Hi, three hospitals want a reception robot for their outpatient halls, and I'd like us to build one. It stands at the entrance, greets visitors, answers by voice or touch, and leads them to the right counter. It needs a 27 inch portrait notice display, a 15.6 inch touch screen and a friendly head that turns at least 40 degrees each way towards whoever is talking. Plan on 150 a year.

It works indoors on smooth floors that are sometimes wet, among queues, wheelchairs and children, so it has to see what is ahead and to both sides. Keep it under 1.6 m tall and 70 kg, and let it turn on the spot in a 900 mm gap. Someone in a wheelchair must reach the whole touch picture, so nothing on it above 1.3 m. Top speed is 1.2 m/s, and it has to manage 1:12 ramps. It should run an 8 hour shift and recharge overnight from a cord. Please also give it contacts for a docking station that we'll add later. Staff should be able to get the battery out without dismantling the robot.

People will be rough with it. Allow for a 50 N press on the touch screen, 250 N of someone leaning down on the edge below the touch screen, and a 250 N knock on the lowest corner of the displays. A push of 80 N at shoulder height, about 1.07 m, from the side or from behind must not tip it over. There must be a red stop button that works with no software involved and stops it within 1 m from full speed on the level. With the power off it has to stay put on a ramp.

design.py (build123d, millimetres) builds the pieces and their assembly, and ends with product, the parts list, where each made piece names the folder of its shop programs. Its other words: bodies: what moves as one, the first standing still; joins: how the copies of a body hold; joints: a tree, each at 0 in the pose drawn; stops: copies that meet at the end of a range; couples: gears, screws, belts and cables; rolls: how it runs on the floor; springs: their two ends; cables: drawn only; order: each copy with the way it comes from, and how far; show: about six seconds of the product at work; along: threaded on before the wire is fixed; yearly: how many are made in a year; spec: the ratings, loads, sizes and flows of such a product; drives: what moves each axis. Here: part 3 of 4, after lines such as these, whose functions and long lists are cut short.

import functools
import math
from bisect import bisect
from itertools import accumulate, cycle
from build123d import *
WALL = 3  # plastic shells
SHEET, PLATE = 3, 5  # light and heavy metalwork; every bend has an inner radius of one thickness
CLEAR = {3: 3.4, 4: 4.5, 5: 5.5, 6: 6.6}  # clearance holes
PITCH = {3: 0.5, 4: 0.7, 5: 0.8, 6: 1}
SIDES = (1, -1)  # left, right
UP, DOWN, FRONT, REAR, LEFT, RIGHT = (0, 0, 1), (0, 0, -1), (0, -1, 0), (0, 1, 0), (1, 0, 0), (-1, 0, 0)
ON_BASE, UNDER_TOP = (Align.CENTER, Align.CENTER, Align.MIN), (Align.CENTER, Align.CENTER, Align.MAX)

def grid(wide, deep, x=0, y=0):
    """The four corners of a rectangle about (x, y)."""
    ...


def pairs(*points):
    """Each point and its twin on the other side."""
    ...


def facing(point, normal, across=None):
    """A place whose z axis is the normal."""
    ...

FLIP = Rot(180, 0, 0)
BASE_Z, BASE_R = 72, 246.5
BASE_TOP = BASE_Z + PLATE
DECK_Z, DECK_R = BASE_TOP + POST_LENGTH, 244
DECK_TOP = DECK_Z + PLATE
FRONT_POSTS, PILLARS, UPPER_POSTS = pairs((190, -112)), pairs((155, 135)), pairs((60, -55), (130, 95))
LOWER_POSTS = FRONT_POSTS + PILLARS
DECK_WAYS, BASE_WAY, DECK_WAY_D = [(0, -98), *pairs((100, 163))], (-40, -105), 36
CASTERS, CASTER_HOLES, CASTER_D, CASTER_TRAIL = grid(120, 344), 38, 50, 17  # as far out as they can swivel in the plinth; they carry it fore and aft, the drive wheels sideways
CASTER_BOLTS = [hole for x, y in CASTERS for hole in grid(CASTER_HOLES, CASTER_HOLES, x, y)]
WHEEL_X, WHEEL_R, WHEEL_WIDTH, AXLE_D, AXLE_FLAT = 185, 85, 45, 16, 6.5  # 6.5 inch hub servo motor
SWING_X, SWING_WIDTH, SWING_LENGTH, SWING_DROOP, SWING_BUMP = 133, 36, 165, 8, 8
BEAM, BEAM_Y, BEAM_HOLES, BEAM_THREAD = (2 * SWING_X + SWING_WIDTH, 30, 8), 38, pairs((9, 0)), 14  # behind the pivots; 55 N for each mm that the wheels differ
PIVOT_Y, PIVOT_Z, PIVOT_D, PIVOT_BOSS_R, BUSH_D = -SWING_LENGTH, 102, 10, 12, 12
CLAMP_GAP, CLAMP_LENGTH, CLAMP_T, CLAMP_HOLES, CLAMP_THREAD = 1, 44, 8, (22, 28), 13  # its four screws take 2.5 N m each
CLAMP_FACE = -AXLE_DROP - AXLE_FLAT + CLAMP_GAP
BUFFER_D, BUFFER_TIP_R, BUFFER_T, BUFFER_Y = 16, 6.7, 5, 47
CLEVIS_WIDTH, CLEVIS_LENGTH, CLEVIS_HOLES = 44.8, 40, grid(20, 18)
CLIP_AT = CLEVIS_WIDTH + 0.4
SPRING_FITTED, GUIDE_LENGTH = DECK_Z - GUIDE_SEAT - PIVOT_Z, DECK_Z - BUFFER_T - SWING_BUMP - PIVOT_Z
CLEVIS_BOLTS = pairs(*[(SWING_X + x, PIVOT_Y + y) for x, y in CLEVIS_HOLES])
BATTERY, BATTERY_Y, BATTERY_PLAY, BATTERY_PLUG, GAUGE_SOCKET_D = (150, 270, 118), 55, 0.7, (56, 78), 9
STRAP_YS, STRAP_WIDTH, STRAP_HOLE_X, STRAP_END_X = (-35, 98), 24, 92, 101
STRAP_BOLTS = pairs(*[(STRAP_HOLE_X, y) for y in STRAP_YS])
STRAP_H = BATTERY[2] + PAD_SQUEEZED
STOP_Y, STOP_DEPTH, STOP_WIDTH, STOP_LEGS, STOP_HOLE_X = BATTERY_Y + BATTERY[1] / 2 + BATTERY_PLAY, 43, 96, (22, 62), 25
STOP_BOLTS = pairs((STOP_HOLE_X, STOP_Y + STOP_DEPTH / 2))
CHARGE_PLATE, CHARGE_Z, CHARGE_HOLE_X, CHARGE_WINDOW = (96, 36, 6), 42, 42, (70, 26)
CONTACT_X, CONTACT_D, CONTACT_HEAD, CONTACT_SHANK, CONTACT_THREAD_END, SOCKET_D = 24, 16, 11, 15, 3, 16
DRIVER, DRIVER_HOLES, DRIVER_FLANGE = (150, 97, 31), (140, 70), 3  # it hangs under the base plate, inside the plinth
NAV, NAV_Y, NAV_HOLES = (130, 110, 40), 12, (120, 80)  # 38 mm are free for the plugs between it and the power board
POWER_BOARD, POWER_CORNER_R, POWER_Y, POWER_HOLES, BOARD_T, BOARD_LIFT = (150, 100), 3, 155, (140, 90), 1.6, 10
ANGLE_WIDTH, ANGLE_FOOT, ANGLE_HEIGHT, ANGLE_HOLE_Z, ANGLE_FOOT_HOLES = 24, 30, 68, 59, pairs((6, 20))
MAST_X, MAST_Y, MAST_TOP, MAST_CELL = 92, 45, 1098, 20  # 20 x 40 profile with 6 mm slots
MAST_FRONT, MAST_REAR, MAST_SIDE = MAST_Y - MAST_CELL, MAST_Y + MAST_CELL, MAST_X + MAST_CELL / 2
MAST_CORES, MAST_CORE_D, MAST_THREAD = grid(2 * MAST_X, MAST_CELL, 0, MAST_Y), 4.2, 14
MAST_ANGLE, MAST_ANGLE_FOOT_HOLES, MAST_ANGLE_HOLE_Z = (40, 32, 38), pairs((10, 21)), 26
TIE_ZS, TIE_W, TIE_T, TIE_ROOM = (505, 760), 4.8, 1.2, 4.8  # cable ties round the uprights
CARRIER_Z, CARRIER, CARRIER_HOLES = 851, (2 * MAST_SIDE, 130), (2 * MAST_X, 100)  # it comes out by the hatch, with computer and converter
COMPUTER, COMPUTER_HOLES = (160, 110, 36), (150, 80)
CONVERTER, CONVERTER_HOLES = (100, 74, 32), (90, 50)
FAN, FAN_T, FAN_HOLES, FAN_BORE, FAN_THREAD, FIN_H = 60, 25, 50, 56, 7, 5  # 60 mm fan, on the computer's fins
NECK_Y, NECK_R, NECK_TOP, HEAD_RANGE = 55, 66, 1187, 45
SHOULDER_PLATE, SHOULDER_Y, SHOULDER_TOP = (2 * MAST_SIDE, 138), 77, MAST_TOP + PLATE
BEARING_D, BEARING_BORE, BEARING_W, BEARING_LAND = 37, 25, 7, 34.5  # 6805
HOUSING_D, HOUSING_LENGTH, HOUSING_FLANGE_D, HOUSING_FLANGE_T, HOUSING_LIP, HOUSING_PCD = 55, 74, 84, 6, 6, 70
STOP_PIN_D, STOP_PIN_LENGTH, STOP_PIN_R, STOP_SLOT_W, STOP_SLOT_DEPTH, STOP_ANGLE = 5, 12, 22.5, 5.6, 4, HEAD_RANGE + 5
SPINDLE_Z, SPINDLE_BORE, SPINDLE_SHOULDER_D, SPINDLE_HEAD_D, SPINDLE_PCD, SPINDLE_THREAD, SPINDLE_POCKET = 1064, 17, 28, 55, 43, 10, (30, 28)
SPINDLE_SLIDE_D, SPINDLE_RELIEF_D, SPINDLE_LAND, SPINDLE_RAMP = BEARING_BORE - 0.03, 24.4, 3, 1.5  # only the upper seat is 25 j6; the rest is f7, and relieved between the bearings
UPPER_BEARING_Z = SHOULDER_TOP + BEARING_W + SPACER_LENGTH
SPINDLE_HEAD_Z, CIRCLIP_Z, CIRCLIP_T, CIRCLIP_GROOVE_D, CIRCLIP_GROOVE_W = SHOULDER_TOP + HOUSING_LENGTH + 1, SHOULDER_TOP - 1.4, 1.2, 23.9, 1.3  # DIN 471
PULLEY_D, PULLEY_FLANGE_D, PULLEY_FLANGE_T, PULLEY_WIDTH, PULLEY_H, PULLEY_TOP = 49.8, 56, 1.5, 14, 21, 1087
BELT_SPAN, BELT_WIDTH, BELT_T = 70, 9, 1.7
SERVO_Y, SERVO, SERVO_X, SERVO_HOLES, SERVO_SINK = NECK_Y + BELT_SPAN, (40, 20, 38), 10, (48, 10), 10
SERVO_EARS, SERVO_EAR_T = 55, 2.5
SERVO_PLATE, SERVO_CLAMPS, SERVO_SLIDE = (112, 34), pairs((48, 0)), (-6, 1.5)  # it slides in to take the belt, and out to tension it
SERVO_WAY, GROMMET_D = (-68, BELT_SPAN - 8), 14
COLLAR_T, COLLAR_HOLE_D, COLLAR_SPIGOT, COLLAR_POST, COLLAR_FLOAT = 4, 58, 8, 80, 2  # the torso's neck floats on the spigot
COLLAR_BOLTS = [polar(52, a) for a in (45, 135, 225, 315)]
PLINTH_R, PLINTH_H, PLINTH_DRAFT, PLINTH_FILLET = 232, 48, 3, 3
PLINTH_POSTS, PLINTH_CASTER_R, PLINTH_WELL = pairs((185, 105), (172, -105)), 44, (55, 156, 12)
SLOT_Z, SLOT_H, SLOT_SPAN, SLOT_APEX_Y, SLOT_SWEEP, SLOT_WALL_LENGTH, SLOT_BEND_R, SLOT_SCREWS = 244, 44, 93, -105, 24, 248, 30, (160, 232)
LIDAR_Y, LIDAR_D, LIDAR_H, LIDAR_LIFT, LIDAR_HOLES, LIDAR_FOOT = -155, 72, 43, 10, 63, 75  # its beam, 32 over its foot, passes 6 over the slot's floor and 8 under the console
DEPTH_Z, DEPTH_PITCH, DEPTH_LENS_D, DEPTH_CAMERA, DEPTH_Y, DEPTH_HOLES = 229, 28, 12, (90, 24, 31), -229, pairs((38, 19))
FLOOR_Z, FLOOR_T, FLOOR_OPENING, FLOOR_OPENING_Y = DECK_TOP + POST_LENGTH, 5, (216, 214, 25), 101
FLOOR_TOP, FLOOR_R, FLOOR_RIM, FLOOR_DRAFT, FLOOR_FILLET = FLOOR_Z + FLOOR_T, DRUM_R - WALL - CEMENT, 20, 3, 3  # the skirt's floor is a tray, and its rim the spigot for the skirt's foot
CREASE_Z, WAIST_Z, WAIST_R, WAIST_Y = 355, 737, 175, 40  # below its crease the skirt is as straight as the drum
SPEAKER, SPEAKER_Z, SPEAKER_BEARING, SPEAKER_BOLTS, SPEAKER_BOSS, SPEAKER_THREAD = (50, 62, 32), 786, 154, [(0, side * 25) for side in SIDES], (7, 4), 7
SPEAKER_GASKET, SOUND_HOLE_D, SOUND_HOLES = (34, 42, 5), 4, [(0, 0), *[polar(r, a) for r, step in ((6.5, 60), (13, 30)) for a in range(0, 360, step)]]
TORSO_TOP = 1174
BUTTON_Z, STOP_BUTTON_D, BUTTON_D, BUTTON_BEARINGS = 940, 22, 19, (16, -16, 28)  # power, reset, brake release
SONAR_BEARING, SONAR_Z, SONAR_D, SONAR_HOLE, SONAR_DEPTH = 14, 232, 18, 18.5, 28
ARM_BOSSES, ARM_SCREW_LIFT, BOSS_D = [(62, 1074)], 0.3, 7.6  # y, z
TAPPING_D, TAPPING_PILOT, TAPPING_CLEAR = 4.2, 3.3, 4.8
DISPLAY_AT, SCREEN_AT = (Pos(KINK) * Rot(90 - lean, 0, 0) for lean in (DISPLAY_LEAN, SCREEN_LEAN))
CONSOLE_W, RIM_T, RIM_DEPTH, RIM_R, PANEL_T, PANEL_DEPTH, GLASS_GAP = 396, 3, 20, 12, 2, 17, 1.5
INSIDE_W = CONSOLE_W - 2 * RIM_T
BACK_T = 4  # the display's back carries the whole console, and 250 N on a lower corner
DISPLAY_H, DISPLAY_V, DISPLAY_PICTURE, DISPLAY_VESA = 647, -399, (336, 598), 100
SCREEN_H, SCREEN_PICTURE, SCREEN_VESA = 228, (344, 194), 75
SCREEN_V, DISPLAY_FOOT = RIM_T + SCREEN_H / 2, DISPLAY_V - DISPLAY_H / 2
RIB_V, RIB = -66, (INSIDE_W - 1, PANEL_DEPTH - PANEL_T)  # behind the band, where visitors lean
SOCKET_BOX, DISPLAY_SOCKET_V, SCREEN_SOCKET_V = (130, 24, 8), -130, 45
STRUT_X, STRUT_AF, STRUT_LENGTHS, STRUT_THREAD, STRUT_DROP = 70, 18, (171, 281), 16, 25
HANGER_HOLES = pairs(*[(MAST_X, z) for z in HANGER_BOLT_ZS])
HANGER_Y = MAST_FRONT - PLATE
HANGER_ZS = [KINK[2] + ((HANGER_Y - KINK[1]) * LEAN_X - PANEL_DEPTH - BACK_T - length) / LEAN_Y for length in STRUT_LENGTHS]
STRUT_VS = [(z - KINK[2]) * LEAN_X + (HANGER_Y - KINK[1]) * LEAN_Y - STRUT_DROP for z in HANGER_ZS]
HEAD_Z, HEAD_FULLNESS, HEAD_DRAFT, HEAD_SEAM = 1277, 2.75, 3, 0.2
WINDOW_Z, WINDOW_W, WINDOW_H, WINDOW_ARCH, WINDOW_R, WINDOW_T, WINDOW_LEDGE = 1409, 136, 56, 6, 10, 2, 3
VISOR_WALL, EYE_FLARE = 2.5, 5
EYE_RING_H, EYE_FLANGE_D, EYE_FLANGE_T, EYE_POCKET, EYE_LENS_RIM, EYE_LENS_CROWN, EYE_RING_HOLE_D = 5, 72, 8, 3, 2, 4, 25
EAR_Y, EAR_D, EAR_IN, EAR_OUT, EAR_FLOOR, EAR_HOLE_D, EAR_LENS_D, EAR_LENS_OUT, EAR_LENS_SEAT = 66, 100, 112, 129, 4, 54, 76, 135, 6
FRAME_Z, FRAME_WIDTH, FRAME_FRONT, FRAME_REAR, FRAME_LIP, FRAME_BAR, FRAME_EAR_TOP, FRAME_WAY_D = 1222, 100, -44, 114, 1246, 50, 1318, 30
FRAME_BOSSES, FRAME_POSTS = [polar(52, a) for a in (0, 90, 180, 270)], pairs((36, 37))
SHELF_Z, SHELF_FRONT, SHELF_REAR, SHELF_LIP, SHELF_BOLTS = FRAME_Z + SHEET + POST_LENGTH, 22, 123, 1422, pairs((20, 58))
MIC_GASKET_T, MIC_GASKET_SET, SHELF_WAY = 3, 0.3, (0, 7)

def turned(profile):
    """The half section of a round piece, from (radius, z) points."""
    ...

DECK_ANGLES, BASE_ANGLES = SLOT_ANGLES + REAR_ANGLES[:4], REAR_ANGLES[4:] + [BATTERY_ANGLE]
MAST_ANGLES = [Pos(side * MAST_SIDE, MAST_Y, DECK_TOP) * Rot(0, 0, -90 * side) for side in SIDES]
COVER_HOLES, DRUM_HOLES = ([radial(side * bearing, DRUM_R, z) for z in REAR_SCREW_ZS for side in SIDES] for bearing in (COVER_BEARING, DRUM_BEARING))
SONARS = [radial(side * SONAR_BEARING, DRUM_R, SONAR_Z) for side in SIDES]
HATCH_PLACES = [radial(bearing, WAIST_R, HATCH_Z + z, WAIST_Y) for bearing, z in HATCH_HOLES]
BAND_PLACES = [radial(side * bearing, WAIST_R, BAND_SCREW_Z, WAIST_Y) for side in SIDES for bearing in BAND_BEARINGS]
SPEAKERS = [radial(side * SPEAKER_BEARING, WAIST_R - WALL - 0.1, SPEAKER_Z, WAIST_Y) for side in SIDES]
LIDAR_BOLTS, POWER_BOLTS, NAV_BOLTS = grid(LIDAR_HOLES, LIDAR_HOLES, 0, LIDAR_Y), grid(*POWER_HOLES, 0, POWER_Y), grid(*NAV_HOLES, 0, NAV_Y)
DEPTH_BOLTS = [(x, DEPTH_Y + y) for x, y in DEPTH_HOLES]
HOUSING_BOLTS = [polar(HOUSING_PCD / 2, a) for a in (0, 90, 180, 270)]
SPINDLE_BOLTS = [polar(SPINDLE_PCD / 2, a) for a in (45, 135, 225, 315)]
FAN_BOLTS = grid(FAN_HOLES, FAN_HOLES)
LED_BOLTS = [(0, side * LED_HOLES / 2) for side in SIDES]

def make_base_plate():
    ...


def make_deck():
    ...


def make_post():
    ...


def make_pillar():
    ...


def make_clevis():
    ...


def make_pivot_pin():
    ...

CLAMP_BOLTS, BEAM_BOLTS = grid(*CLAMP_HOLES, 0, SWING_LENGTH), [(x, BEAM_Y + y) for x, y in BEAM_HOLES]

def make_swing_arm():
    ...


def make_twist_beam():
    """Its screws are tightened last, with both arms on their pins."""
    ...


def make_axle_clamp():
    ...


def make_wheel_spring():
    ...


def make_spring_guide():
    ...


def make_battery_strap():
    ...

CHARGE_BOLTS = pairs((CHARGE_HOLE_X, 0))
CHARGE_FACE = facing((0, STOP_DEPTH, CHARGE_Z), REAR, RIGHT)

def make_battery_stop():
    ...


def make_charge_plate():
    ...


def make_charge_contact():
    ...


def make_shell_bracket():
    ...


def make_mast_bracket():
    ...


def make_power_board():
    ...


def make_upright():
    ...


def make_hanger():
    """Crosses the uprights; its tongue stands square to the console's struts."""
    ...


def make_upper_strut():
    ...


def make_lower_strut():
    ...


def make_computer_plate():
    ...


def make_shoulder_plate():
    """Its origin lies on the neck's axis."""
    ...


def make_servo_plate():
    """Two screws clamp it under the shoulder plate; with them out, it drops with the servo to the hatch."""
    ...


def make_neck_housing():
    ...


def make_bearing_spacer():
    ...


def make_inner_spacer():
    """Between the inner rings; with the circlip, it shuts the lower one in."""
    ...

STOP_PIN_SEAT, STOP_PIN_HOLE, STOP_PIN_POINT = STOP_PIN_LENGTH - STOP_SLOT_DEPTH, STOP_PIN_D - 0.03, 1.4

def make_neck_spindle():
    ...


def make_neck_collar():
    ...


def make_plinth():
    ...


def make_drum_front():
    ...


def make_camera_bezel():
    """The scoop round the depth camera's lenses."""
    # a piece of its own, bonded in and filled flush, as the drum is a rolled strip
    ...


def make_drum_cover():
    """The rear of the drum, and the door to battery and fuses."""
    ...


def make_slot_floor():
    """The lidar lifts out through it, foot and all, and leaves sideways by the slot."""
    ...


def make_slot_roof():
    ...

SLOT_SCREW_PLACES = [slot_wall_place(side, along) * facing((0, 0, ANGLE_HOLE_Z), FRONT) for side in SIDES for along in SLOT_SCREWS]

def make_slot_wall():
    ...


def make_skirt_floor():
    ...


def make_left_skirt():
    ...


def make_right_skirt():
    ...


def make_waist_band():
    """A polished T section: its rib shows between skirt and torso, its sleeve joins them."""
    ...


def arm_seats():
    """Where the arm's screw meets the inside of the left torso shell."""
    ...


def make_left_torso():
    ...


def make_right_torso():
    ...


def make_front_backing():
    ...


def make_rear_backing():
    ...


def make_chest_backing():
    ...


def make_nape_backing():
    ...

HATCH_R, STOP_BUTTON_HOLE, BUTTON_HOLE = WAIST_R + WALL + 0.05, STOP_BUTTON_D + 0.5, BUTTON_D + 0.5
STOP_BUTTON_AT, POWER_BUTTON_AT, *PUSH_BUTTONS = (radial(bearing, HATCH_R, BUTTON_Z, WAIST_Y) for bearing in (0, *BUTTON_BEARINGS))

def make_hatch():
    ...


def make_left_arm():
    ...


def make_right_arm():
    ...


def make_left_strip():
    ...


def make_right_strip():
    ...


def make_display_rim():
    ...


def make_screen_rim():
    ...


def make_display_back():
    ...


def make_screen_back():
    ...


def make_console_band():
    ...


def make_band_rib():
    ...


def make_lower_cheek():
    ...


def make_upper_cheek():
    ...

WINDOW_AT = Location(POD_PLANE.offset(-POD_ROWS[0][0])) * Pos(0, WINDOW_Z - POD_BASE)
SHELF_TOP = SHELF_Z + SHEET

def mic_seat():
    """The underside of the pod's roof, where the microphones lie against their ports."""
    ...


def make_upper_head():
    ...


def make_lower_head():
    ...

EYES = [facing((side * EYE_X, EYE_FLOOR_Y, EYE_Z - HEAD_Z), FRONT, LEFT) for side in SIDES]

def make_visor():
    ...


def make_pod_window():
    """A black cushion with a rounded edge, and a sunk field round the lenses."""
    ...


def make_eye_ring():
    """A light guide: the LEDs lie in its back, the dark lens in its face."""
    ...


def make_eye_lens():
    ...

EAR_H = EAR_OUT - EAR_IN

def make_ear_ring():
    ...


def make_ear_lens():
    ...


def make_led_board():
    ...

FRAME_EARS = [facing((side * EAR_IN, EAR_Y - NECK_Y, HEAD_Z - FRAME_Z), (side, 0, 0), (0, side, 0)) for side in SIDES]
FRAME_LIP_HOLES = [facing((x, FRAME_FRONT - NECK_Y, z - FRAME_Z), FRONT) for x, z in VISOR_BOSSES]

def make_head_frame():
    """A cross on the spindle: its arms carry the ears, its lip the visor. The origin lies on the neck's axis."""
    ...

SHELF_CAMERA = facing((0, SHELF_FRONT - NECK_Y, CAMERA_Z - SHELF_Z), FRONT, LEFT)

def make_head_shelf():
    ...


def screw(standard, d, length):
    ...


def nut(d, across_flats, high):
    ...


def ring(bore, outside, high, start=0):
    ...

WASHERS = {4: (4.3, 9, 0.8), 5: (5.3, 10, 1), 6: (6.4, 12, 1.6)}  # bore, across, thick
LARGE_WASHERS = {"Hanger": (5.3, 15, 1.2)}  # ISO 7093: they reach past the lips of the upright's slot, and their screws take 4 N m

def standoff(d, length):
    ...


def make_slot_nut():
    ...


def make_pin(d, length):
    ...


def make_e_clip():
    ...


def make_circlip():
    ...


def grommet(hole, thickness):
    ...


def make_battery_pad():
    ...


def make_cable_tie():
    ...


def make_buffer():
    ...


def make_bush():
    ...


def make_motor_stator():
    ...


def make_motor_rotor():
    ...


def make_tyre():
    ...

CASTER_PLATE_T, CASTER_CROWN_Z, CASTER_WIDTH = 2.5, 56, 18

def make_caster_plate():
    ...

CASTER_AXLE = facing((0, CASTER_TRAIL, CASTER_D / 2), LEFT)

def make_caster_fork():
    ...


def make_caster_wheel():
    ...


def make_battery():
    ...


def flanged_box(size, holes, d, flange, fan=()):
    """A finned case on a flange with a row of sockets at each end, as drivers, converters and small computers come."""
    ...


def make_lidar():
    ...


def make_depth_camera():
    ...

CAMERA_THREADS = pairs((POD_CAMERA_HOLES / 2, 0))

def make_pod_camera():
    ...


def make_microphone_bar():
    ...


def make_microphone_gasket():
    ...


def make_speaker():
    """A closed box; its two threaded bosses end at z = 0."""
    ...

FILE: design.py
def make_speaker_gasket():
    """A flat ring, drawn bent to the torso and still a little into it."""
    with BuildPart() as gasket:
        add(ring(*SPEAKER_GASKET, -SPEAKER_BOSS[1]))
        with Locations(facing((0, 0, SPEAKER_GASKET[2] - SPEAKER_BOSS[1] - WAIST_R + WALL), REAR)):
            Cylinder(WAIST_R - WALL, SPEAKER[1], mode=Mode.INTERSECT)
    return gasket.part


def make_fan():
    with BuildPart() as fan:
        with BuildSketch():
            RectangleRounded(FAN, FAN, 4)
            Circle(FAN_BORE / 2, mode=Mode.SUBTRACT)
            with Locations(*FAN_BOLTS):
                Circle(CLEAR[3] / 2, mode=Mode.SUBTRACT)
        extrude(amount=FAN_T)
        Cylinder(13, FAN_T - 2, align=ON_BASE)
        with PolarLocations(20.5, 4):
            Box(17, 3, 3, align=ON_BASE)
    return fan.part


def panel_part(d, bezel, behind, cap):
    """A button or socket for a round hole: the panel's face lies at z = 0."""
    with BuildPart() as body:
        revolve(turned([(0, -behind), (d / 2, -behind), (d / 2, 0), (bezel / 2, 0), *cap]), Axis.Z)
    return body.part


def make_stop_button():
    return panel_part(STOP_BUTTON_D, 29, 42, [(14.5, 5), (9, 6), (9, 12), (20, 12), (20, 17), (13, 21), (0, 22)])


def make_button():
    return panel_part(BUTTON_D, 22, 32, [(11, 1), (8, 2), (0, 2)])


def make_sonar():
    return panel_part(SONAR_D, 23, SONAR_DEPTH, [(11, 1.5), (8, 1.5), (7.5, 1), (0, 1)])


def make_charge_socket():
    return panel_part(SOCKET_D, 19, 14, [(9.5, 2), (8, 2), (8, 10), (6.5, 10), (6.5, 2), (0, 2)])


SERVO_SHAFT, SERVO_FLAT = (6, 21), 0.5


def make_servo_case():
    """Its output is at the origin and looks down."""
    with BuildPart() as case:
        with Locations((SERVO_X, 0)):
            Box(*SERVO, align=ON_BASE)
        with Locations((SERVO_X, 0, SERVO_SINK)):
            Box(SERVO_EARS, SERVO[1], SERVO_EAR_T, align=ON_BASE)
        with Locations(*grid(*SERVO_HOLES, SERVO_X)):
            Hole(CLEAR[3] / 2)
        Cylinder(SERVO_SHAFT[0] / 2 + 0.05, 12, align=ON_BASE, mode=Mode.SUBTRACT)
    return case.part


def make_servo_output():
    with BuildPart() as shaft:
        with Locations((0, 0, -SERVO_SHAFT[1])):
            Cylinder(SERVO_SHAFT[0] / 2, SERVO_SHAFT[1] + 11.9, align=ON_BASE)
        with Locations((0, SERVO_SHAFT[0] / 2, -1)):
            Box(SERVO_SHAFT[0], 2 * SERVO_FLAT, SERVO_SHAFT[1], align=UNDER_TOP, mode=Mode.SUBTRACT)
    return shaft.part


PULLEY_SCREW_Z, PULLEY_HUBS = (PULLEY_WIDTH + PULLEY_H) / 2, {BEARING_BORE: 38, SERVO_SHAFT[0]: 19}


def pulley(bore):
    r, hub = PULLEY_D / 2, PULLEY_HUBS[bore] / 2  # pulleys and belt are drawn without their teeth
    with BuildPart() as wheel:
        revolve(turned([(bore / 2, 0), (r, 0), (r, PULLEY_WIDTH), (hub, PULLEY_WIDTH), (hub, PULLEY_H), (bore / 2, PULLEY_H)]), Axis.Z)
        add([ring(bore, PULLEY_FLANGE_D, PULLEY_FLANGE_T, z) for z in (0, PULLEY_WIDTH - PULLEY_FLANGE_T)])
        with Locations(facing((0, 0, PULLEY_SCREW_Z), REAR)):
            Cylinder(4 / 2, hub + 1, align=ON_BASE, mode=Mode.SUBTRACT)
    return wheel.part


def make_belt():
    with BuildPart() as belt:
        with BuildSketch():
            SlotCenterToCenter(BELT_SPAN, PULLEY_D + 2 * BELT_T, rotation=90)
            SlotCenterToCenter(BELT_SPAN, PULLEY_D, rotation=90, mode=Mode.SUBTRACT)
        extrude(amount=BELT_WIDTH)
    return belt.part


GLASS_T, PANEL_PLAY, VESA_THREAD = 3, 1.5, 8


def display_case(height, picture, vesa, socket_v):
    """An open-frame monitor: black cover glass, steel back and a box of sockets."""
    with BuildPart() as case:
        with BuildSketch():
            RectangleRounded(INSIDE_W - 2 * GLASS_GAP, height - 2 * GLASS_GAP, RIM_R - RIM_T - GLASS_GAP)
            Rectangle(picture[0] + 2 * PANEL_PLAY, picture[1] + 2 * PANEL_PLAY, mode=Mode.SUBTRACT)
        extrude(amount=-GLASS_T)
        with Locations((0, 0, -GLASS_T)):
            Box(picture[0] + 22, picture[1] + 22, PANEL_DEPTH - GLASS_T, align=UNDER_TOP)
        with Locations((0, socket_v, -PANEL_DEPTH)):
            Box(*SOCKET_BOX, align=UNDER_TOP)
        with Locations(*[(x, y, -PANEL_DEPTH) for x, y in grid(vesa, vesa)]):
            Cylinder(4 / 2, VESA_THREAD, align=ON_BASE, mode=Mode.SUBTRACT)
    return case.part


def display_panel(picture):
    with BuildPart() as panel:
        Box(*picture, GLASS_T, align=UNDER_TOP)
    return panel.part


# ================================================================ where the copies go
def above(points, z, y=0):
    return [Pos(px, py + y, z) for px, py in points]


def below(points, z, y=0):
    return [place * FLIP for place in above(points, z, y)]


def on(places, points, z=0):
    return [place * Pos(x, y, z) for place in places for x, y in points]


def lifted(places, z):
    return on(places, [(0, 0)], z)


def mirror_places(places):
    """The same places on the right side as well."""
    twins = [facing((-p.position.X, p.position.Y, p.position.Z), (-p.z_axis.direction.X, p.z_axis.direction.Y, p.z_axis.direction.Z)) for p in places]
    return [*places, *twins]


def slot_place(x, y, z, normal):
    """A place on a slot of an upright."""
    return facing((x, y, z), normal, (normal[1], -normal[0], 0))


SWINGS = [Pos(side * SWING_X, PIVOT_Y, PIVOT_Z) for side in SIDES]
WHEELS = [facing((side * WHEEL_X, 0, WHEEL_R), (side, 0, 0), DOWN) for side in SIDES]
PINS = [facing((side * (SWING_X + CLEVIS_WIDTH / 2), PIVOT_Y, PIVOT_Z), (-side, 0, 0), (0, side, 0)) for side in SIDES]
BUSHES = [swing * facing((way * SWING_WIDTH / 2, 0, 0), (way, 0, 0)) for swing in SWINGS for way in SIDES]
BUFFERS = below(pairs((SWING_X, BUFFER_Y)), BASE_TOP) + above(pairs((SWING_X, 0)), DECK_Z - GUIDE_LENGTH)
STOP_AT = Pos(0, STOP_Y, BASE_TOP)
CHARGE_AT = STOP_AT * CHARGE_FACE
CARRIER_AT = facing((0, MAST_REAR, CARRIER_Z), REAR, RIGHT)

STRAPS = [Pos(0, y, BASE_TOP + STRAP_H) for y in STRAP_YS]
DRIVER_AT, NAV_AT = Pos(0, 0, BASE_Z) * Rot(0, 180, 0), Pos(0, NAV_Y, DECK_TOP)
COMPUTER_AT, CONVERTER_AT = CARRIER_AT * Pos(0, 0, PLATE), CARRIER_AT * Rot(0, 180, 0)
FAN_AT = COMPUTER_AT * Pos(0, 0, COMPUTER[2])
HANGERS = [Pos(0, HANGER_Y, z) for z in HANGER_ZS]
NECK_AT = Pos(0, NECK_Y)
SERVO_PLATE_AT, SERVO_AT = Pos(SERVO_X, SERVO_Y, MAST_TOP - PLATE), Pos(0, SERVO_Y, MAST_TOP - SERVO_SINK)
TIES = [Pos(side * MAST_X, MAST_Y, z) * Rot(0, 0, 90 - 90 * side) for side in SIDES for z in TIE_ZS]
PULLEYS = [Pos(0, y, PULLEY_TOP) * Rot(0, 0, turn) * Rot(0, 180, 0) for y, turn in ((NECK_Y, 90), (SERVO_Y, 0))]  # hubs down, so that the belt runs close to the bearings
BEARINGS = above([(0, NECK_Y)], SHOULDER_TOP) + above([(0, NECK_Y)], UPPER_BEARING_Z)
FRAME_AT, SHELF_AT, HEAD_AT = Pos(0, NECK_Y, FRAME_Z), Pos(0, NECK_Y, SHELF_Z), Pos(0, 0, HEAD_Z)
MIC_AT = HEAD_AT * mic_seat() * Pos(0, 0, MIC_GASKET_SET - MIC_GASKET_T - BOARD_T)
EARS = [FRAME_AT * ear for ear in FRAME_EARS]
EYE_RINGS = lifted([HEAD_AT * eye for eye in EYES], -VISOR_WALL)
EYE_BOARDS, EAR_BOARDS = lifted(EYE_RINGS, -EYE_FLANGE_T - BOARD_T), lifted(EARS, EAR_FLOOR)
DISPLAY_BACK, SCREEN_BACK = DISPLAY_AT * Pos(0, 0, -PANEL_DEPTH - BACK_T), SCREEN_AT * Pos(0, SCREEN_V, -PANEL_DEPTH - PANEL_T)
CHEEKS = [facing((x, 0, 0), RIGHT, REAR) for x in (CONSOLE_W / 2, PANEL_T - CONSOLE_W / 2)]
STRUTS = [[DISPLAY_BACK * Pos(side * STRUT_X, v) * FLIP for side in SIDES] for v in STRUT_VS]
CONTACTS = [place * FLIP for place in on([CHARGE_AT], pairs((CONTACT_X, 0)), CHARGE_PLATE[2])]
SLOTS = {
    "Mast bracket": [slot_place(side * MAST_SIDE, MAST_Y + way * MAST_CELL / 2, DECK_TOP + MAST_ANGLE_HOLE_Z, (side, 0, 0)) for side in SIDES for way in SIDES],
    "Computer plate": [slot_place(x, MAST_REAR, CARRIER_Z + z, REAR) for x, z in grid(*CARRIER_HOLES)],
}
SLOT_NUTS = [place for places in SLOTS.values() for place in places]
STANDOFFS = {
    "Plinth standoff": (4, PLINTH_H - WALL, below(PLINTH_POSTS, BASE_Z)),
    "Lidar standoff": (3, LIDAR_LIFT, above(LIDAR_BOLTS, DECK_TOP)),
    "Board standoff": (3, BOARD_LIFT, above(POWER_BOLTS, DECK_TOP)),
    "Collar standoff": (4, COLLAR_POST, above(COLLAR_BOLTS, SHOULDER_TOP, NECK_Y)),
}
WASHED = {  # thread, and the seats of the washers
    "Caster": (5, below(CASTER_BOLTS, BASE_Z - CASTER_PLATE_T)),
    "Driver": (4, on([DRIVER_AT], grid(*DRIVER_HOLES), DRIVER_FLANGE)),
    "Hanger": (5, [facing((x, MAST_REAR, z0 + z), REAR) for z0 in HANGER_ZS for x, z in HANGER_HOLES]),
    "Skirt floor": (6, above(UPPER_POSTS, FLOOR_TOP)),
    "Display": (4, [place * FLIP for place in on([DISPLAY_BACK], grid(DISPLAY_VESA, DISPLAY_VESA, 0, DISPLAY_V))]),
    "Screen": (4, [place * FLIP for place in on([SCREEN_BACK], grid(SCREEN_VESA, SCREEN_VESA))]),
    "Strut": (6, [place for places, length in zip(STRUTS, STRUT_LENGTHS) for place in lifted(places, length + PLATE)]),
}
BUTTON, CAP = "ISO7380", "ISO4762"


def washer_size(name):
    return LARGE_WASHERS.get(name, WASHERS[WASHED[name][0]])


def on_washers(name, length):
    d, seats = WASHED[name]
    return BUTTON, d, length, lifted(seats, washer_size(name)[2])


@functools.cache
def screws():
    """Each kind of screw: standard, thread, length and places."""
    return {
        "Caster screw": on_washers("Caster", 8),
        "Clevis screw": (BUTTON, 5, 8, above(CLEVIS_BOLTS, BASE_TOP + SHEET)),
        "Axle clamp screw": (CAP, 5, 20, [place * FLIP for place in on(SWINGS, CLAMP_BOLTS, CLAMP_FACE - CLAMP_GAP - CLAMP_T)]),
        "Twist beam screw": (CAP, 6, 20, on(SWINGS, BEAM_BOLTS, PIVOT_BOSS_R + BEAM[2])),
        "Strap screw": (BUTTON, 5, 8, above(STRAP_BOLTS, BASE_TOP + SHEET)),
        "Battery stop screw": (BUTTON, 5, 8, above(STOP_BOLTS, BASE_TOP + SHEET)),
        "Charge plate screw": (BUTTON, 3, 10, on([CHARGE_AT], CHARGE_BOLTS, CHARGE_PLATE[2])),
        "Driver screw": on_washers("Driver", 8),
        "Base bracket screw": (BUTTON, 4, 10, on(BASE_ANGLES, ANGLE_FOOT_HOLES, PLATE)),
        "Base post screw": (BUTTON, 6, 16, below(LOWER_POSTS, BASE_Z)),
        "Upper post screw": (BUTTON, 6, 16, below(UPPER_POSTS, DECK_Z)),
        "Spring guide screw": (BUTTON, 6, 16, above(pairs((SWING_X, 0)), DECK_TOP)),
        "Deck screw": (BUTTON, 6, 16, above(LOWER_POSTS, DECK_TOP)),
        "Deck bracket screw": (BUTTON, 4, 10, on(DECK_ANGLES, ANGLE_FOOT_HOLES, PLATE)),
        "Mast foot screw": (BUTTON, 4, 8, on(MAST_ANGLES, MAST_ANGLE_FOOT_HOLES, SHEET)),
        "Lidar screw": (BUTTON, 3, 8, above(LIDAR_BOLTS, DECK_TOP + LIDAR_LIFT + 3)),
        "Depth camera screw": (BUTTON, 3, 6, above(DEPTH_BOLTS, DECK_TOP + 2)),
        "Navigation computer screw": (BUTTON, 3, 6, above(NAV_BOLTS, DECK_TOP + 2)),
        "Power board screw": (BUTTON, 3, 6, above(POWER_BOLTS, DECK_TOP + BOARD_LIFT + BOARD_T)),
        "Upright screw": (BUTTON, 5, 16, below(MAST_CORES, BASE_Z)),
        "Mast bracket screw": (BUTTON, 5, 8, lifted(SLOTS["Mast bracket"], SHEET)),
        "Computer plate screw": (BUTTON, 5, 10, lifted(SLOTS["Computer plate"], PLATE)),
        "Hanger screw": on_washers("Hanger", 50),
        "Computer screw": (BUTTON, 3, 6, on([COMPUTER_AT], grid(*COMPUTER_HOLES), 2) + on([CONVERTER_AT], grid(*CONVERTER_HOLES), 2)),
        "Speaker screw": (BUTTON, 3, 8, on(SPEAKERS, SPEAKER_BOLTS, WALL + 0.15)),
        "Fan screw": (BUTTON, 3, 35, on([FAN_AT], FAN_BOLTS, FAN_T)),
        "Shoulder screw": (BUTTON, 5, 16, above(MAST_CORES, SHOULDER_TOP)),
        "Neck housing screw": (BUTTON, 4, 12, above(HOUSING_BOLTS, SHOULDER_TOP + HOUSING_FLANGE_T, NECK_Y)),
        "Servo screw": (BUTTON, 3, 6, on([SERVO_PLATE_AT], grid(*SERVO_HOLES), PLATE + SERVO_EAR_T)),
        "Servo plate screw": (BUTTON, 4, 10, [place * FLIP for place in on([SERVO_PLATE_AT], SERVO_CLAMPS)]),
        "Pulley set screw": ("ISO4026", 4, 6, [place * facing((0, bore / 2 - flat + 6, PULLEY_SCREW_Z), REAR) for place, bore, flat in zip(PULLEYS, PULLEY_HUBS, ((BEARING_BORE - SPINDLE_SLIDE_D) / 2, SERVO_FLAT))]),
        "Slot screw": (BUTTON, 4, 8, SLOT_SCREW_PLACES),
        "Drum screw": (BUTTON, 4, 8, DRUM_HOLES),
        "Skirt floor screw": on_washers("Skirt floor", 16),
        "Arm screw": ("TAPPING", TAPPING_D, 13, mirror_places(lifted(arm_seats(), ARM_SCREW_LIFT))),
        "Waist screw": (BUTTON, 3, 8, lifted(BAND_PLACES, 0.05)),
        "Collar screw": (BUTTON, 4, 10, above(COLLAR_BOLTS, NECK_TOP, NECK_Y)),
        "Display screw": on_washers("Display", 10),
        "Screen screw": on_washers("Screen", 8),
        "Strut screw": on_washers("Strut", 16),
        "Hatch screw": (BUTTON, 3, 6, lifted(HATCH_PLACES, HATCH_R - WAIST_R)),
        "Cover screw": (BUTTON, 4, 8, COVER_HOLES),
        "Plinth screw": (BUTTON, 4, 8, below(PLINTH_POSTS, BASE_Z - PLINTH_H)),
        "Eye screw": (BUTTON, 3, 8, [place * FLIP for place in on(EYE_BOARDS, LED_BOLTS)]),
        "Visor screw": ("TAPPING", TAPPING_D, 13, [FRAME_AT * place * Pos(0, 0, -SHEET) * FLIP for place in FRAME_LIP_HOLES]),
        "Ear screw": (BUTTON, 3, 10, on(EAR_BOARDS, LED_BOLTS, BOARD_T)),
        "Head post screw": (BUTTON, 6, 16, below(FRAME_POSTS, FRAME_Z, NECK_Y)),
        "Lower head screw": ("TAPPING", TAPPING_D, 13, on([FRAME_AT], FRAME_BOSSES, SHEET)),
        "Spindle screw": (BUTTON, 4, 10, on([FRAME_AT], SPINDLE_BOLTS, SHEET)),
        "Shelf screw": (BUTTON, 6, 16, on([SHELF_AT], FRAME_POSTS, SHEET)),
        "Pod camera screw": (BUTTON, 3, 8, [place * FLIP for place in on([SHELF_AT * SHELF_CAMERA], CAMERA_THREADS, -SHEET)]),
        "Crown screw": (BUTTON, 3, 6, above(SHELF_BOLTS, SHELF_TOP + WALL, NECK_Y)),
    }


def screwed(name):
    *size, places = screws()[name]
    return [place * screw(*size) for place in places]


def stood(name):
    *size, places = STANDOFFS[name]
    return [place * standoff(*size) for place in places]


def placed(piece, places):
    return [place * piece for place in places]


def washers(name):
    return placed(ring(*washer_size(name)), WASHED[name][1])


# thread, across flats, pitch, places; in a curved wall a nut bears on its corners
PANEL_NUTS = {
    "Stop button": (STOP_BUTTON_D, 26, 1.5, lifted([STOP_BUTTON_AT * FLIP], WALL + 0.6)),
    **{name: (BUTTON_D, 22, 1, lifted([place * FLIP for place in places], WALL + 0.42)) for name, places in (("Power button", [POWER_BUTTON_AT]), ("Push button", PUSH_BUTTONS))},
    "Sonar": (SONAR_D, 22, 1, lifted([place * FLIP for place in SONARS], WALL + 0.32)),
    "Charge socket": (SOCKET_D, 19, 1, [CHARGE_AT * FLIP]),
}


def panel_nuts(name):
    d, across_flats, _, places = PANEL_NUTS[name]
    return placed(nut(d, across_flats, 4), places)


if __name__ == "__main__":
    assembly = Compound(children=[
        Pos(0, 0, BASE_Z) * make_base_plate(),  # Base plate-1
        *placed(make_caster_plate(), above(CASTERS, 0)),  # Caster plate
        *placed(make_caster_fork(), above(CASTERS, 0)),  # Caster fork
        *placed(make_caster_wheel(), [place * CASTER_AXLE for place in above(CASTERS, 0)]),  # Caster wheel
        *washers("Caster"),  # Caster washer
        *placed(make_clevis(), above(pairs((SWING_X, PIVOT_Y)), BASE_TOP)),  # Clevis
        *placed(make_swing_arm(), SWINGS),  # Swing arm
        Pos(0, PIVOT_Y + BEAM_Y, PIVOT_Z + PIVOT_BOSS_R) * make_twist_beam(),  # Twist beam-1
        *placed(make_bush(), BUSHES),  # Bush
        *placed(make_pivot_pin(), PINS),  # Pivot pin
        *placed(make_e_clip(), lifted(PINS, CLIP_AT + 0.05)),  # Pivot clip
        *placed(make_motor_stator(), WHEELS),  # Hub motor stator
        *placed(make_motor_rotor(), WHEELS),  # Hub motor rotor
        *placed(make_tyre(), WHEELS),  # Tyre
        *placed(make_axle_clamp(), above(pairs((SWING_X, 0)), WHEEL_R - AXLE_FLAT - CLAMP_T)),  # Axle clamp
        *placed(make_wheel_spring(), above(pairs((SWING_X, 0)), PIVOT_Z)),  # Wheel spring
        *placed(make_spring_guide(), below(pairs((SWING_X, 0)), DECK_Z)),  # Spring guide
        *placed(make_buffer(), BUFFERS),  # Buffer
        Pos(0, BATTERY_Y, BASE_TOP) * make_battery(),  # Battery-1
        *placed(make_battery_strap(), STRAPS),  # Battery strap
        *placed(make_battery_pad(), STRAPS),  # Battery pad
        STOP_AT * make_battery_stop(),  # Battery stop-1
        CHARGE_AT * make_charge_plate(),  # Charge plate-1
        *placed(make_charge_contact(), CONTACTS),  # Charge contact
        *placed(nut(5, 8, 4.7), lifted(CONTACTS, CHARGE_PLATE[2])),  # Contact nut
        CHARGE_AT * Pos(0, 0, CHARGE_PLATE[2]) * make_charge_socket(),  # Charge socket-1
        *panel_nuts("Charge socket"),  # Charge socket nut
        DRIVER_AT * flanged_box(DRIVER, DRIVER_HOLES, 4, DRIVER_FLANGE),  # Motor driver-1
        *washers("Driver"),  # Driver washer
        *placed(make_post(), above(FRONT_POSTS, BASE_TOP) + above(UPPER_POSTS, DECK_TOP) + on([FRAME_AT], FRAME_POSTS, SHEET)),  # Post
        *placed(make_pillar(), above(PILLARS, BASE_TOP)),  # Pillar
        Pos(0, 0, DECK_Z) * make_deck(),  # Deck-1
        *placed(grommet(DECK_WAY_D, PLATE), above([BASE_WAY], BASE_Z) + above(DECK_WAYS, DECK_Z)),  # Chassis grommet
        *placed(make_shell_bracket(), BASE_ANGLES + DECK_ANGLES),  # Shell bracket
        Pos(0, LIDAR_Y, DECK_TOP + LIDAR_LIFT) * make_lidar(),  # Lidar-1
        Pos(0, DEPTH_Y, DECK_TOP) * make_depth_camera(),  # Depth camera-1
        NAV_AT * flanged_box(NAV, NAV_HOLES, 3, 2),  # Navigation computer-1
        Pos(0, POWER_Y, DECK_TOP + BOARD_LIFT) * make_power_board(),  # Power board-1
        *placed(make_upright(), above(pairs((MAST_X, MAST_Y)), BASE_TOP)),  # Upright
        *placed(make_slot_nut(), SLOT_NUTS),  # Slot nut
        *placed(make_cable_tie(), TIES),  # Cable tie
        *placed(make_mast_bracket(), MAST_ANGLES),  # Mast bracket
        *placed(make_hanger(), HANGERS),  # Hanger
        *washers("Hanger"),  # Hanger washer
        CARRIER_AT * make_computer_plate(),  # Computer plate-1
        COMPUTER_AT * flanged_box(COMPUTER, COMPUTER_HOLES, 3, 2, FAN_BOLTS),  # Speech computer-1
        CONVERTER_AT * flanged_box(CONVERTER, CONVERTER_HOLES, 3, 2),  # Converter-1
        FAN_AT * make_fan(),  # Fan-1
        Pos(0, NECK_Y, MAST_TOP) * make_shoulder_plate(),  # Shoulder plate-1
        Pos(0, NECK_Y, SHOULDER_TOP) * make_neck_housing(),  # Neck housing-1
        *placed(ring(29.3, BEARING_D, BEARING_W), BEARINGS),  # Neck bearing outer ring
        *placed(ring(BEARING_BORE, 28.8, BEARING_W), BEARINGS),  # Neck bearing inner ring
        Pos(0, NECK_Y, SHOULDER_TOP + BEARING_W) * make_bearing_spacer(),  # Bearing spacer-1
        Pos(0, NECK_Y, SHOULDER_TOP + BEARING_W) * make_inner_spacer(),  # Inner spacer-1
        Pos(0, NECK_Y, SPINDLE_Z) * make_neck_spindle(),  # Neck spindle-1
        Pos(0, NECK_Y - STOP_PIN_R, SPINDLE_HEAD_Z + STOP_PIN_SEAT - STOP_PIN_LENGTH) * make_pin(STOP_PIN_D, STOP_PIN_LENGTH),  # Stop pin-1
        Pos(0, NECK_Y, CIRCLIP_Z) * make_circlip(),  # Circlip-1
        SERVO_PLATE_AT * make_servo_plate(),  # Servo plate-1
        SERVO_AT * make_servo_case(),  # Neck servo-1
        SERVO_AT * make_servo_output(),  # Neck servo output-1
        NECK_AT * Pos(*SERVO_WAY, MAST_TOP) * grommet(GROMMET_D, PLATE),  # Shoulder grommet-1
        PULLEYS[0] * pulley(BEARING_BORE),  # Spindle pulley-1
        PULLEYS[1] * pulley(SERVO_SHAFT[0]),  # Servo pulley-1
        Pos(0, NECK_Y + BELT_SPAN / 2, PULLEY_TOP - (PULLEY_WIDTH + BELT_WIDTH) / 2) * make_belt(),  # Belt-1
        Pos(0, 0, BASE_Z - PLINTH_H) * make_plinth(),  # Plinth-1
        Location() * make_drum_front(),  # Drum front-1
        Location() * make_camera_bezel(),  # Camera bezel-1
        Location() * make_drum_cover(),  # Drum cover-1
        *placed(make_sonar(), SONARS),  # Sonar
        *panel_nuts("Sonar"),  # Sonar nut
        Pos(0, 0, SLOT_Z - WALL) * make_slot_floor(),  # Slot floor-1
        Location() * make_slot_wall(),  # Slot wall-1
        Pos(0, 0, SLOT_Z + SLOT_H) * make_slot_roof(),  # Slot roof-1
        Pos(0, 0, FLOOR_Z) * make_skirt_floor(),  # Skirt floor-1
        *washers("Skirt floor"),  # Skirt floor washer
        Location() * make_left_skirt(),  # Left skirt-1
        Location() * make_right_skirt(),  # Right skirt-1
        Location() * make_front_backing(),  # Front backing-1
        Location() * make_rear_backing(),  # Rear backing-1
        Pos(0, WAIST_Y, WAIST_Z) * make_waist_band(),  # Waist band-1
        Location() * make_left_torso(),  # Left torso-1
        Location() * make_right_torso(),  # Right torso-1
        Location() * make_chest_backing(),  # Chest backing-1
        Location() * make_nape_backing(),  # Nape backing-1
        *placed(make_speaker(), SPEAKERS),  # Speaker
        *placed(make_speaker_gasket(), SPEAKERS),  # Speaker gasket
        Location() * make_left_arm(),  # Left arm-1
        Location() * make_right_arm(),  # Right arm-1
        Location() * make_left_strip(),  # Left arm strip-1
        Location() * make_right_strip(),  # Right arm strip-1
        Pos(0, NECK_Y, TORSO_TOP) * make_neck_collar(),  # Neck collar-1
        *placed(ring(3, 4, 3, -3), HATCH_PLACES),  # Hatch insert
        Location() * make_hatch(),  # Hatch-1
        STOP_BUTTON_AT * make_stop_button(),  # Stop button-1
        *panel_nuts("Stop button"),  # Stop button nut
        POWER_BUTTON_AT * make_button(),  # Power button-1
        *panel_nuts("Power button"),  # Power button nut
        *placed(make_button(), PUSH_BUTTONS),  # Push button
        *panel_nuts("Push button"),  # Push button nut
        DISPLAY_AT * make_display_rim(),  # Display rim-1
        DISPLAY_BACK * make_display_back(),  # Display back-1
        DISPLAY_AT * Pos(0, 0, -PANEL_T) * make_console_band(),  # Console band-1
        DISPLAY_AT * Pos(0, RIB_V, -PANEL_T - RIB[1] / 2) * Rot(90, 0, 0) * make_band_rib(),  # Band rib-1
        SCREEN_AT * Pos(0, SCREEN_V) * make_screen_rim(),  # Screen rim-1
        SCREEN_BACK * make_screen_back(),  # Screen back-1
        *placed(make_lower_cheek(), [DISPLAY_AT * place for place in CHEEKS]),  # Lower cheek
        *placed(make_upper_cheek(), [SCREEN_AT * place for place in CHEEKS]),  # Upper cheek
        *placed(make_pin(6, 16), lifted(STRUTS[0] + STRUTS[1], -BACK_T)),  # Stud
        *placed(make_upper_strut(), STRUTS[0]),  # Upper strut
        *placed(make_lower_strut(), STRUTS[1]),  # Lower strut
        *washers("Strut"),  # Strut washer
        *washers("Display"),  # Display washer
        *washers("Screen"),  # Screen washer
        DISPLAY_AT * Pos(0, DISPLAY_V) * display_case(DISPLAY_H, DISPLAY_PICTURE, DISPLAY_VESA, DISPLAY_SOCKET_V - DISPLAY_V),  # Notice display-1
        DISPLAY_AT * Pos(0, DISPLAY_V) * display_panel(DISPLAY_PICTURE),  # Notice display panel-1
        SCREEN_AT * Pos(0, SCREEN_V) * display_case(SCREEN_H, SCREEN_PICTURE, SCREEN_VESA, SCREEN_SOCKET_V - SCREEN_V),  # Touch screen-1
        SCREEN_AT * Pos(0, SCREEN_V) * display_panel(SCREEN_PICTURE),  # Touch screen panel-1
        FRAME_AT * make_head_frame(),  # Head frame-1
        Pos(0, 0, HEAD_Z - HEAD_SEAM) * Rot(0, 180, 0) * make_lower_head(),  # Lower head-1
        HEAD_AT * make_upper_head(),  # Upper head-1
        HEAD_AT * make_visor(),  # Visor-1
        *placed(make_eye_ring(), EYE_RINGS),  # Eye ring
        *placed(make_eye_lens(), lifted(EYE_RINGS, EYE_RING_H - EYE_POCKET)),  # Eye lens
        *placed(make_ear_ring(), EARS),  # Ear ring
        *placed(make_ear_lens(), lifted(EARS, EAR_H - EAR_LENS_SEAT)),  # Ear lens
        *placed(make_led_board(), EYE_BOARDS + EAR_BOARDS),  # LED board
        SHELF_AT * make_head_shelf(),  # Head shelf-1
        SHELF_AT * Pos(*SHELF_WAY) * grommet(GROMMET_D, SHEET),  # Shelf grommet-1

        SHELF_AT * SHELF_CAMERA * make_pod_camera(),  # Pod camera-1
        MIC_AT * make_microphone_bar(),  # Microphone bar-1
        MIC_AT * Pos(0, 0, BOARD_T) * make_microphone_gasket(),  # Microphone gasket-1
        WINDOW_AT * Pos(0, 0, -WINDOW_T) * make_pod_window(),  # Pod window-1
        *stood("Plinth standoff"),  # Plinth standoff
        *stood("Lidar standoff"),  # Lidar standoff
        *stood("Board standoff"),  # Board standoff
        *stood("Collar standoff"),  # Collar standoff
        *screwed("Caster screw"),  # Caster screw
        *screwed("Clevis screw"),  # Clevis screw
        *screwed("Axle clamp screw"),  # Axle clamp screw
        *screwed("Twist beam screw"),  # Twist beam screw
        *screwed("Strap screw"),  # Strap screw
        *screwed("Battery stop screw"),  # Battery stop screw
        *screwed("Charge plate screw"),  # Charge plate screw
        *screwed("Driver screw"),  # Driver screw
        *screwed("Base bracket screw"),  # Base bracket screw
        *screwed("Base post screw"),  # Base post screw
        *screwed("Upper post screw"),  # Upper post screw
        *screwed("Spring guide screw"),  # Spring guide screw
        *screwed("Deck screw"),  # Deck screw
        *screwed("Deck bracket screw"),  # Deck bracket screw
        *screwed("Mast foot screw"),  # Mast foot screw
        *screwed("Lidar screw"),  # Lidar screw
        *screwed("Depth camera screw"),  # Depth camera screw
        *screwed("Navigation computer screw"),  # Navigation computer screw
        *screwed("Power board screw"),  # Power board screw
        *screwed("Upright screw"),  # Upright screw
        *screwed("Mast bracket screw"),  # Mast bracket screw
        *screwed("Hanger screw"),  # Hanger screw
        *screwed("Computer plate screw"),  # Computer plate screw
        *screwed("Computer screw"),  # Computer screw
        *screwed("Speaker screw"),  # Speaker screw
        *screwed("Fan screw"),  # Fan screw
        *screwed("Shoulder screw"),  # Shoulder screw
        *screwed("Neck housing screw"),  # Neck housing screw
        *screwed("Servo screw"),  # Servo screw
        *screwed("Servo plate screw"),  # Servo plate screw
        *screwed("Pulley set screw"),  # Pulley set screw
        *screwed("Slot screw"),  # Slot screw
        *screwed("Drum screw"),  # Drum screw
        *screwed("Skirt floor screw"),  # Skirt floor screw
        *screwed("Arm screw"),  # Arm screw
        *screwed("Waist screw"),  # Waist screw
        *screwed("Collar screw"),  # Collar screw
        *screwed("Display screw"),  # Display screw
        *screwed("Screen screw"),  # Screen screw
        *screwed("Strut screw"),  # Strut screw
        *screwed("Hatch screw"),  # Hatch screw
        *screwed("Cover screw"),  # Cover screw
        *screwed("Plinth screw"),  # Plinth screw
        *screwed("Eye screw"),  # Eye screw
        *screwed("Visor screw"),  # Visor screw
        *screwed("Ear screw"),  # Ear screw
        *screwed("Head post screw"),  # Head post screw
        *screwed("Lower head screw"),  # Lower head screw
        *screwed("Spindle screw"),  # Spindle screw
        *screwed("Shelf screw"),  # Shelf screw
        *screwed("Pod camera screw"),  # Pod camera screw
        *screwed("Crown screw"),  # Crown screw
    ])


# ================================================================ the product
def made(material, finish, **more):
    return {"material": material, "finish": finish, **more}


def bought(name, finish, material, grams, **more):
    return {"bought": name, "finish": finish, "material": material, "grams": grams, **more}


def thread(d, start, end, male=False, pitch=None):
    return {"male": male, "d": d, "pitch": pitch or PITCH[d], "from": start, "to": end}


def named(name, first=1, last=None):
    return [f"{name}-{k}" for k in range(first, (last or first) + 1)]


def every(name):
    """All copies of a kind of screw or standoff."""
    return named(name, 1, len({**screws(), **STANDOFFS}[name][-1]))


def put(copies, way=None, travel=100, **more):
    copies = [copies] if isinstance(copies, str) else copies
    return {"put": copies, **({"from": list(way), "travel": travel} if way else {}), **more}


def along(name, places, travel, first=1, way=1):
    """Steps that bring copies in along their own z axes, those that come from one side together."""
    sides = {}
    for k, place in enumerate(places, first):
        sides.setdefault(tuple(round(way * v, 5) for v in place.z_axis.direction), []).append(f"{name}-{k}")
    return [put(copies, side, travel) for side, copies in sides.items()]


def drive(name, part=slice(None)):
    _, length, places = {**screws(), **STANDOFFS}[name][-3:]
    return along(name, places[part], min(length, 40) + 12, (part.start or 0) + 1)


def wash_and_drive(name, part=slice(None)):
    return [*along(f"{name} washer", WASHED[name][1][part], 15, (part.start or 0) + 1), *drive(f"{name} screw", part)]


def group(name, steps, way, travel):
    return [{"group": name, "steps": steps}, put("@" + name, way, travel)]


WHITE, BLACK, GREY, BARE = "white paint", "black paint", "dark grey paint", "aluminium"
STEEL, SHEET_ALU, BAR_ALU, PROFILE_ALU = "mild steel S235", "aluminium 5052-H32", "aluminium 6061-T6", "aluminium 6063-T6"
MADE = {
    **{name: made(STEEL, BLACK) for name in ("Base plate", "Deck")},
    **{name: made(STEEL, "zinc steel") for name in ("Clevis", "Axle clamp", "Battery stop", "Shell bracket", "Mast bracket", "Hanger")},
    **{name: made(SHEET_ALU, BARE) for name in ("Battery strap", "Computer plate", "Shoulder plate", "Servo plate", "Head frame", "Head shelf")},
    **{name: made(BAR_ALU, BARE) for name in ("Post", "Swing arm", "Spring guide", "Neck housing", "Bearing spacer", "Neck spindle", "Upper strut", "Lower strut")},
    **{name: made("ABS", WHITE) for name in ("Drum front", "Drum cover", "Slot floor", "Slot wall", "Slot roof", "Left skirt", "Right skirt", "Left torso", "Right torso", "Left arm", "Right arm", "Neck collar", "Hatch", "Lower head", "Upper head")},
    "Display back": made(BAR_ALU, WHITE),
    **{name: made(SHEET_ALU, WHITE) for name in ("Screen back", "Console band", "Band rib", "Lower cheek", "Upper cheek")},
    **{name: made(PROFILE_ALU, WHITE) for name in ("Display rim", "Screen rim")},
    **{name: made("resin", GREY) for name in ("Left arm strip", "Right arm strip")},
    "Upright": made(PROFILE_ALU, BARE),
    "Waist band": made(PROFILE_ALU, "chrome"),
    "Pivot pin": made("stainless steel 303", "stainless steel"),
    "Wheel spring": made("spring steel", "blackened steel"),
    "Charge plate": made("acetal (POM)", "black plastic"),
    "Charge contact": made("brass C360", "nickel", threads=[thread(5, [0, 0, CONTACT_THREAD_END], [0, 0, CONTACT_SHANK], True)]),
    "Plinth": made("ABS", "black plastic"),
    "Camera bezel": made("resin", WHITE),
    "Visor": made("PC", "black plastic"),
    "Pod window": made("resin", BLACK),
    "Eye ring": made("acrylic", "#7dffb8 plastic"),
    "Eye lens": made("acrylic", "#1c2c4a plastic"),
    "Ear ring": made("ABS", "#3a4050 plastic"),
    "Ear lens": made("acrylic", "#e4f4ff plastic"),
    "Power board": made("FR4", "green"),
    "LED board": made("FR4", "white"),
    **{name: made(STEEL, "zinc steel") for name in ("Pillar", "Twist beam")},
    "Inner spacer": made(BAR_ALU, BARE),
    **{name: made("ABS", "white plastic") for name in ("Skirt floor", "Front backing", "Rear backing", "Chest backing", "Nape backing")},
}
HUB_MOTOR, CASTER = "6.5 inch hub servo motor 24 V 170 W 8 N m 200 rpm with Hall sensors, 4096 count encoder and spring-applied brake 24 V 6 W 3.5 N m", "swivel plate caster 50 mm, polyurethane, ball race, 40 kg"
SERVO_NAME = "bus servo 12 V, 1 N m rated, 3 N m stall, steel gears 345:1, 12 bit magnetic encoder, 6 mm D-shaft"
NOTICE_DISPLAY, TOUCH_SCREEN = "27 inch open-frame display 12 V 24 W with cover glass", "15.6 inch open-frame touch screen 12 V 8 W with cover glass, video input and USB touch controller"


def vesa_threads(square):
    return [thread(4, [x, y, -PANEL_DEPTH], [x, y, VESA_THREAD - PANEL_DEPTH]) for x, y in grid(square, square)]


def pulley_thread(bore):
    return [thread(4, [0, bore / 2, PULLEY_SCREW_Z], [0, PULLEY_HUBS[bore] / 2, PULLEY_SCREW_Z])]


def panel_thread(name):
    d, _, pitch, _ = PANEL_NUTS[name]
    return [thread(d, [0, 0, -1], [0, 0, -14], True, pitch)]


BOUGHT = {
    "Hub motor stator": bought(HUB_MOTOR, "steel", "steel", 1800),
    "Hub motor rotor": bought(HUB_MOTOR, BLACK, "aluminium", 1000),
    "Tyre": bought(HUB_MOTOR, "black rubber", "rubber", 450),
    "Caster plate": bought(CASTER, "zinc steel", "steel", 95),
    "Caster fork": bought(CASTER, "zinc steel", "steel", 80),
    "Caster wheel": bought(CASTER, "dark grey rubber", "polyurethane", 45),
    "Bush": bought("flanged polymer plain bearing 10 x 12 x 12", "dark grey plastic", "PA6", 1),
    "Pivot clip": {"bought": "DIN6799 8"},
    "Buffer": {"bought": "FOOT 16x5"},
    "Battery": bought("LiFePO4 battery pack 25.6 V 30 Ah with protection board, thermistor, charge gauge with RS-485 socket and one XT60 port for charge and discharge", "#27447a plastic", "ABS", 6300),
    "Battery pad": bought("self-adhesive EPDM foam strip 130 x 20 x 3", "black rubber", "foam", 1.2),
    **{f"{name} washer": {"bought": f"ISO7089 M{d}"} for name, (d, _) in WASHED.items() if name not in LARGE_WASHERS},
    "Hanger washer": bought("large washer ISO 7093 M5, 5.3 x 15 x 1.2", "zinc steel", "steel", 1.5),
    "Contact nut": {"bought": "ISO4032 M5"},
    "Charge socket": bought("GX16 charging socket, 2 pins, 29.2 V 6 A", "nickel", "zinc", 12, threads=panel_thread("Charge socket")),
    "Motor driver": bought("two-channel hub servo driver 24 V, 15 A rated and 30 A peak a channel, CAN, enable input and brake terminals", BLACK, "aluminium", 430),
    "Lidar": bought("2D lidar scanner 5 V 2 W, 25 m, USB", "black plastic", "PC", 190),
    "Depth camera": bought("depth camera 5 V 2 W, field of 91 x 66 degrees, USB", "black plastic", "ABS", 90),
    "Sonar": bought("ultrasonic sensor M18, 5 V 20 mA, 30 to 3000 mm", "white plastic", "PBT-GF30", 14, threads=panel_thread("Sonar")),
    "Navigation computer": bought("navigation computer 24 V 12 W with inertial unit, CAN, RS-485, USB, Ethernet, analogue inputs and a 24 V switching output", BLACK, "aluminium", 600),
    "Speech computer": bought("Android computer 12 V 12 W with Wi-Fi, two video outputs, four USB ports, audio amplifier and servo bus", BLACK, "aluminium", 650,
                              threads=[thread(3, [x, y, COMPUTER[2] - FIN_H], [x, y, COMPUTER[2] - FIN_H - FAN_THREAD]) for x, y in FAN_BOLTS]),
    "Converter": bought("DC converter 24 V to 12 V 10 A with fuse", BARE, "aluminium", 300),
    "Speaker": bought("speaker 40 mm 4 ohm 5 W in a closed box 62 x 50 x 32 with two M3 inserts", "black plastic", "ABS", 75, threads=[thread(3, [x, y, 0], [x, y, -SPEAKER_THREAD]) for x, y in SPEAKER_BOLTS]),
    "Speaker gasket": bought("self-adhesive foam ring 34 x 42 x 5", "black rubber", "foam", 0.4),
    "Fan": bought("fan 60 x 25 mm 12 V 1 W", "black plastic", "PBT-GF30", 55),
    "Slot nut": bought("slot nut M5 with spring ball, for 6 mm slot", "zinc steel", "steel", 2, threads=[thread(5, [0, 0, -0.5], [0, 0, -5.2])]),
    "Neck bearing outer ring": {"bought": "BEARING 6805"},
    "Neck bearing inner ring": {"bought": "BEARING 6805"},
    "Stop pin": {"bought": "ISO2338 5x12"},
    "Circlip": bought("circlip DIN 471 25 x 1.2", "blackened steel", "spring steel", 2, flexible=True),
    "Neck servo": bought(SERVO_NAME, "black plastic", "PA6-GF30", 62),
    "Neck servo output": bought(SERVO_NAME, "steel", "steel", 6),
    **{f"{name} grommet": bought(f"rubber grommet for a {d} mm hole in {t} mm sheet", "black rubber", "rubber", grams) for name, d, t, grams in (("Chassis", DECK_WAY_D, PLATE, 4), ("Shoulder", GROMMET_D, PLATE, 1.4), ("Shelf", GROMMET_D, SHEET, 1.2))},
    "Cable tie": bought("cable tie 200 x 4.8", "black plastic", "PA6", 1, flexible=True),
    "Spindle pulley": bought("HTD 5M pulley, 32 teeth, for a 9 mm belt, bore 25", BARE, "aluminium", 68, threads=pulley_thread(BEARING_BORE)),
    "Servo pulley": bought("HTD 5M pulley, 32 teeth, for a 9 mm belt, bore 6", BARE, "aluminium", 78, threads=pulley_thread(SERVO_SHAFT[0])),
    "Belt": bought("toothed belt HTD 300-5M-9", "black rubber", "rubber", 9),
    "Hatch insert": {"bought": "INSERT M3x3"},
    "Stop button": bought("emergency stop button 22 mm, twist release, two NC contacts 24 V 3 A", "#c8201c plastic", "PA6", 45, threads=panel_thread("Stop button")),
    "Power button": bought("latching power switch 19 mm 24 V 3 A", "stainless steel", "stainless steel", 22, threads=panel_thread("Power button")),
    "Push button": bought("momentary push button 19 mm, one NO contact 24 V 3 A", "stainless steel", "stainless steel", 22, threads=panel_thread("Push button")),
    **{f"{name} nut": bought(f"panel nut M{d} x {pitch}", "nickel", "brass", 5, threads=[thread(d, [0, 0, 0], [0, 0, 4], pitch=pitch)]) for name, (d, _, pitch, _) in PANEL_NUTS.items()},
    "Stud": {"bought": "STUD M6x16"},
    "Notice display": bought(NOTICE_DISPLAY, "black plastic", "steel", 3500, threads=vesa_threads(DISPLAY_VESA)),
    "Notice display panel": bought(NOTICE_DISPLAY, "#f2f8fc plastic", "glass", 1500),
    "Touch screen": bought(TOUCH_SCREEN, "black plastic", "steel", 850, threads=vesa_threads(SCREEN_VESA)),
